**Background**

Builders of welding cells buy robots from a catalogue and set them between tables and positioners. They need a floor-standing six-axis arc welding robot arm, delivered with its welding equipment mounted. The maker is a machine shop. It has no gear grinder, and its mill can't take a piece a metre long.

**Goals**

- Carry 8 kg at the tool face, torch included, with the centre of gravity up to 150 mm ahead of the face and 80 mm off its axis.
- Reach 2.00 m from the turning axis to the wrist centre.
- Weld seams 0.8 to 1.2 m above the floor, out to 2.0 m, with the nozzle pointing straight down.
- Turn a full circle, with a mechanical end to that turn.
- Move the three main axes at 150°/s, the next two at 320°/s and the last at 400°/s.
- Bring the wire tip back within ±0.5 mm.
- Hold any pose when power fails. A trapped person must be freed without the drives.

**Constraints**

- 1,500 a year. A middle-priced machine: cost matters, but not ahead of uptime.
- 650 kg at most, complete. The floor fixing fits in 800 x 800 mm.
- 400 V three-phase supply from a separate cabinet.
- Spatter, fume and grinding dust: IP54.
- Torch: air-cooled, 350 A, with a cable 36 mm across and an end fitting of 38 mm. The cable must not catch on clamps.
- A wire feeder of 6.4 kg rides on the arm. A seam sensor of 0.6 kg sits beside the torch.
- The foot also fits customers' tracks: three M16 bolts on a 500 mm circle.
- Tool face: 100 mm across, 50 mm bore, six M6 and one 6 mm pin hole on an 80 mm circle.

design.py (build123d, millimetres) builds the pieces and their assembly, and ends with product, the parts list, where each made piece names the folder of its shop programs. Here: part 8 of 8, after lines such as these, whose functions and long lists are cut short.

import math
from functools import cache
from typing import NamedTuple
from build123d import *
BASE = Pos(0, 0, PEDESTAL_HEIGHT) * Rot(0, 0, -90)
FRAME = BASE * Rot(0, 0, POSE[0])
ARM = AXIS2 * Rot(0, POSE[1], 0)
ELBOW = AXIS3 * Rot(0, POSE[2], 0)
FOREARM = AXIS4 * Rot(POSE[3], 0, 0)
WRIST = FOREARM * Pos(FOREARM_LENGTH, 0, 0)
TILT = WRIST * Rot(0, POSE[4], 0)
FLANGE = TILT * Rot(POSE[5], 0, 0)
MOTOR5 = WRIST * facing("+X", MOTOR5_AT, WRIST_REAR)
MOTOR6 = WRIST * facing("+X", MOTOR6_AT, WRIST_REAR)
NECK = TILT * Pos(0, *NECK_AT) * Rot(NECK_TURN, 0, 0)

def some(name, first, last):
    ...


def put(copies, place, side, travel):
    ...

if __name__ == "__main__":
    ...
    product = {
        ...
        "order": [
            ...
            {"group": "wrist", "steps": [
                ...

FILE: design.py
                put(["O-ring 85x2-1"], WRIST, "-Y", 20),
                put(["Axis 5 seal ring-1"], WRIST, "-Y", 30),
                put(some("Screw M4x16", 1, 8), WRIST, "-Y", 18),
                put(["Lip seal 70x85x7-1"], WRIST, "-Y", 20),
                {"group": "spindle", "steps": [
                    {"put": ["Axis 5 spindle-1"]},
                    put(["Diamond pin 4x12-1"], WRIST, "+Y", 10),
                    put(["Dowel 4x12-3"], WRIST, "-Y", 15),
                    put(["Shim ring 20x28-1"], WRIST, "-Y", 25),
                    {"group": "cross shaft", "steps": [
                        {"put": ["Cross shaft-1"]},
                        put(["Bearing 6001 outer ring-3", "Bearing 6001 inner ring-3"], WRIST, "-Y", 25),
                        put(["Mitre gear-1"], WRIST, "-Y", 25),
                        put(["Spring pin 3x16-1"], TILT, "+X", 18)]},
                    put(["@cross shaft"], WRIST, "-Y", 80),
                    put(["Shim ring 20x28-2"], WRIST, "+Y", 50),
                    put(["Bearing 6001 outer ring-4", "Bearing 6001 inner ring-4"], WRIST, "+Y", 50),
                    put(["Shim ring 10x16-1"], WRIST, "+Y", 40),
                    put(["Key 3x3x16-1"], TILT, "+X", 8),
                    put(["Shim ring 50x62-2"], WRIST, "+Y", 60)]},
                put(["@spindle"], WRIST, "-Y", 90),
                put(["Shim ring 50x62-1"], WRIST, "+Y", 70),
                put(["Axis 5 hypoid ring-1"], WRIST, "+Y", 70),
                put(some("Screw M5x12", 12, 19), TILT, "+Y", 60),
                put(["Axis 6 hypoid ring-1"], WRIST, "+Y", 65),
                put(["End washer M4-2"], WRIST, "+Y", 30),
                put(["Screw M4x12-10"], WRIST, "+Y", 35),
                put(["Shim ring 28x40-1"], WRIST, "-X", 65),
                {"group": "pinion 5", "steps": [
                    {"put": ["Axis 5 hypoid pinion-1"]},
                    put(["Bearing 30203 cup-1", "Bearing 30203 cone-1"], WRIST, "-X", 20),
                    put(["Bearing 30203 cup-2", "Bearing 30203 cone-2"], WRIST, "+X", 55)]},
                put(["@pinion 5"], WRIST, "-X", 110),
                put(["Preload shim-1"], WRIST, "-X", 15),
                {"group": "motor 5", "steps": [
                    {"put": ["Wrist motor stator-1", "Wrist motor rotor-1", "Wrist motor brake-1", "Wrist motor resolver-1"]},
                    put(["O-ring 36x2-1"], MOTOR5, "+Z", 60)]},
                put(["@motor 5"], WRIST, "-X", 40),
                put(some("Screw M4x16", 9, 12), WRIST, "-X", 18),
                put(["Shim ring 28x40-2"], WRIST, "-X", 65),
                {"group": "pinion 6", "steps": [
                    {"put": ["Axis 6 hypoid pinion-1"]},
                    put(["Bearing 30203 cup-3", "Bearing 30203 cone-3"], WRIST, "-X", 20),
                    put(["Bearing 30203 cup-4", "Bearing 30203 cone-4"], WRIST, "+X", 55)]},
                put(["@pinion 6"], WRIST, "-X", 110),
                put(["Preload shim-2"], WRIST, "-X", 15),
                {"group": "motor 6", "steps": [
                    {"put": ["Wrist motor stator-2", "Wrist motor rotor-2", "Wrist motor brake-2", "Wrist motor resolver-2"]},
                    put(["O-ring 36x2-2"], MOTOR6, "+Z", 60)]},
                put(["@motor 6"], WRIST, "-X", 40),
                put(some("Screw M4x16", 13, 16), WRIST, "-X", 18),
                {"group": "wrist cap", "steps": [
                    {"put": ["Wrist cap-1"]},
                    put(["O-ring 87x2-1"], WRIST, "-Y", 15)]},
                put(["@wrist cap"], WRIST, "+Y", 15),
                put(some("Screw M4x10", 11, 16), WRIST, "+Y", 12),
                put(["Oil plug M10-1", "Oil plug M10-2"], WRIST, "+Y", 16),
                put(["Wrist guard-1"], WRIST, "-Y", 10),
                put(["Screw M5x20-10", "Screw M5x20-11"], WRIST, "-Y", 22),
                put(["Motor plug-3", "Motor plug-4"], WRIST, "-X", 15)]},
            put(["@wrist"], FOREARM, "+X", 220),
            put(some("Screw M6x25", 1, 4), FOREARM, "+X", 27),
            put(["Screw M6x30-7", "Screw M6x30-8"], FOREARM, "-X", 32),
            put(["O-ring 36x2-3"], WRIST, "-Y", 30),
            {"group": "tilt housing", "steps": [
                {"put": ["Tilt housing-1"]},
                put(["Shim ring 20x28-3"], TILT, "-X", 90),
                put(["Shim ring 20x28-4"], TILT, "+X", 25),
                put(["Neck bush-1"], TILT, "+X", 25),
                put(["O-ring 30x2-1"], TILT, "+X", 10),
                {"group": "neck shaft", "steps": [
                    {"put": ["Neck shaft-1"]},
                    put(["Bearing 6001 outer ring-5", "Bearing 6001 inner ring-5"], TILT, "-X", 25),
                    put(["Mitre gear-2"], TILT, "-X", 25),
                    put(["Spring pin 3x16-2"], NECK, "+Y", 18)]},
                put(["@neck shaft"], TILT, "-X", 210),
                put(["Bearing 6901 outer ring-1", "Bearing 6901 inner ring-1"], TILT, "+X", 35),
                put(["Axis 6 pinion-1"], TILT, "+X", 35),
                put(["Spring pin 3x16-3"], NECK, "+Y", 18),
                put(["Dowel 4x12-4", "Diamond pin 4x12-2"], TILT, "+X", 10),
                put(["Sealing cap 32-1"], TILT, "-X", 20)]},
            put(["@tilt housing"], WRIST, "-Y", 40),
            put(some("Screw M5x45", 1, 6), TILT, "-Y", 47),
            {"group": "axis 6", "steps": [
                {"put": ["Flange housing-1"]},
                put(["Lip seal 55x68x7-1"], TILT, "+X", 65),
                put(["Oil plug M10-3"], TILT, "-X", 12),
                {"group": "tool flange", "steps": [
                    {"put": ["Axis 6 seal ring-1"]},
                    put(["Lip seal 70x85x7-2"], TILT, "+X", 20),
                    put(["O-ring 85x2-2"], TILT, "-X", 15),
                    put(["Tool flange-1"], TILT, "+X", 80),
                    put(["Crossed roller bearing 60 outer ring-1", "Crossed roller bearing 60 inner ring-1"], TILT, "-X", 65),
                    put(["Axis 6 gear-1"], TILT, "-X", 50)]},
                put(["@tool flange"], TILT, "+X", 70),
                put(some("Screw M4x60", 1, 6), TILT, "-X", 62)]},
            put(["@axis 6"], TILT, "+X", 40),
            put(some("Screw M6x35", 12, 15), TILT, "+X", 37),
            put(["Set screw M5x16-1", "Set screw M5x16-2"], TILT, "+Y", 22),
            put(["Dowel 6x35-1"], TILT, "+X", 15),
            put(["Torch adapter-1"], TILT, "+X", 35),
            put(some("Screw M6x16", 3, 8), FLANGE, "+X", 18),
            {"group": "sensor", "steps": [
                {"put": ["Sensor plate-1"]},
                put(["Sensor body-1", "Sensor cover-1"], TILT, "+X", 20),
                put(["Screw M5x12-20", "Screw M5x12-21"], FLANGE, "-X", 14)]},
            put(["@sensor"], TILT, "+X", 20),
            put(["Torch body-1", "Torch neck-1", "Torch nozzle-1"], TILT, "+X", 45),
            put(some("Screw M5x25", 1, 4), FLANGE, "+X", 60),
            put(["Feeder bracket-1"], ELBOW, "-X", 30),
            put(some("Screw M8x20", 2, 4), ELBOW, "-X", 22),
            {"group": "feeder", "steps": [
                {"put": ["Feeder drive-1", "Feeder hood-1", *some("Feed roll", 1, 4)]},
                put(["Screw M4x8-1", "Screw M4x8-2"], ELBOW, "-Y", 10),
                put(["Screw M4x8-3", "Screw M4x8-4"], ELBOW, "+Y", 10)]},
            put(["@feeder"], ELBOW, "+Z", 30),
            put(some("Screw M6x16", 9, 12), ELBOW, "-Z", 18),
            put(["Arm clamp-1", "Arm clamp-2"], ARM, "-Y", 20),
            put(some("Screw M8x90", 1, 4), ARM, "-Y", 92),
            {"group": "hose bracket", "steps": [
                {"put": ["Hose bracket-1"]},
                put(["Frame clamp-1"], FRAME, "+Y", 20),
                put(["Screw M8x75-1", "Screw M8x75-2"], FRAME, "+Y", 77),
                put(["Lock nut M8-1", "Lock nut M8-2"], FRAME, "-Y", 20)]},
            put(["@hose bracket"], FRAME, "+Y", 60),
            put(["Screw M8x16-3", "Screw M8x16-4"], FRAME, "+Y", 18),
            {"group": "hose post", "steps": [
                {"put": ["Hose post-1"]},
                put(["Screw M6x16-13", "Screw M6x16-14"], BASE, "+Y", 18),
                put(["Lock nut M6-5", "Lock nut M6-6"], BASE, "-Y", 20),
                put(["Post clamp-1"], BASE, "+Z", 20),
                put(some("Screw M6x20", 10, 13), BASE, "+Z", 22),
                put(some("Lock nut M6", 1, 4), BASE, "-Z", 20)]},
            put(["@hose post"], BASE, "+Z", 20),
            put(["Screw M8x16-5", "Screw M8x16-6"], BASE, "+Z", 18),
        ],
    }
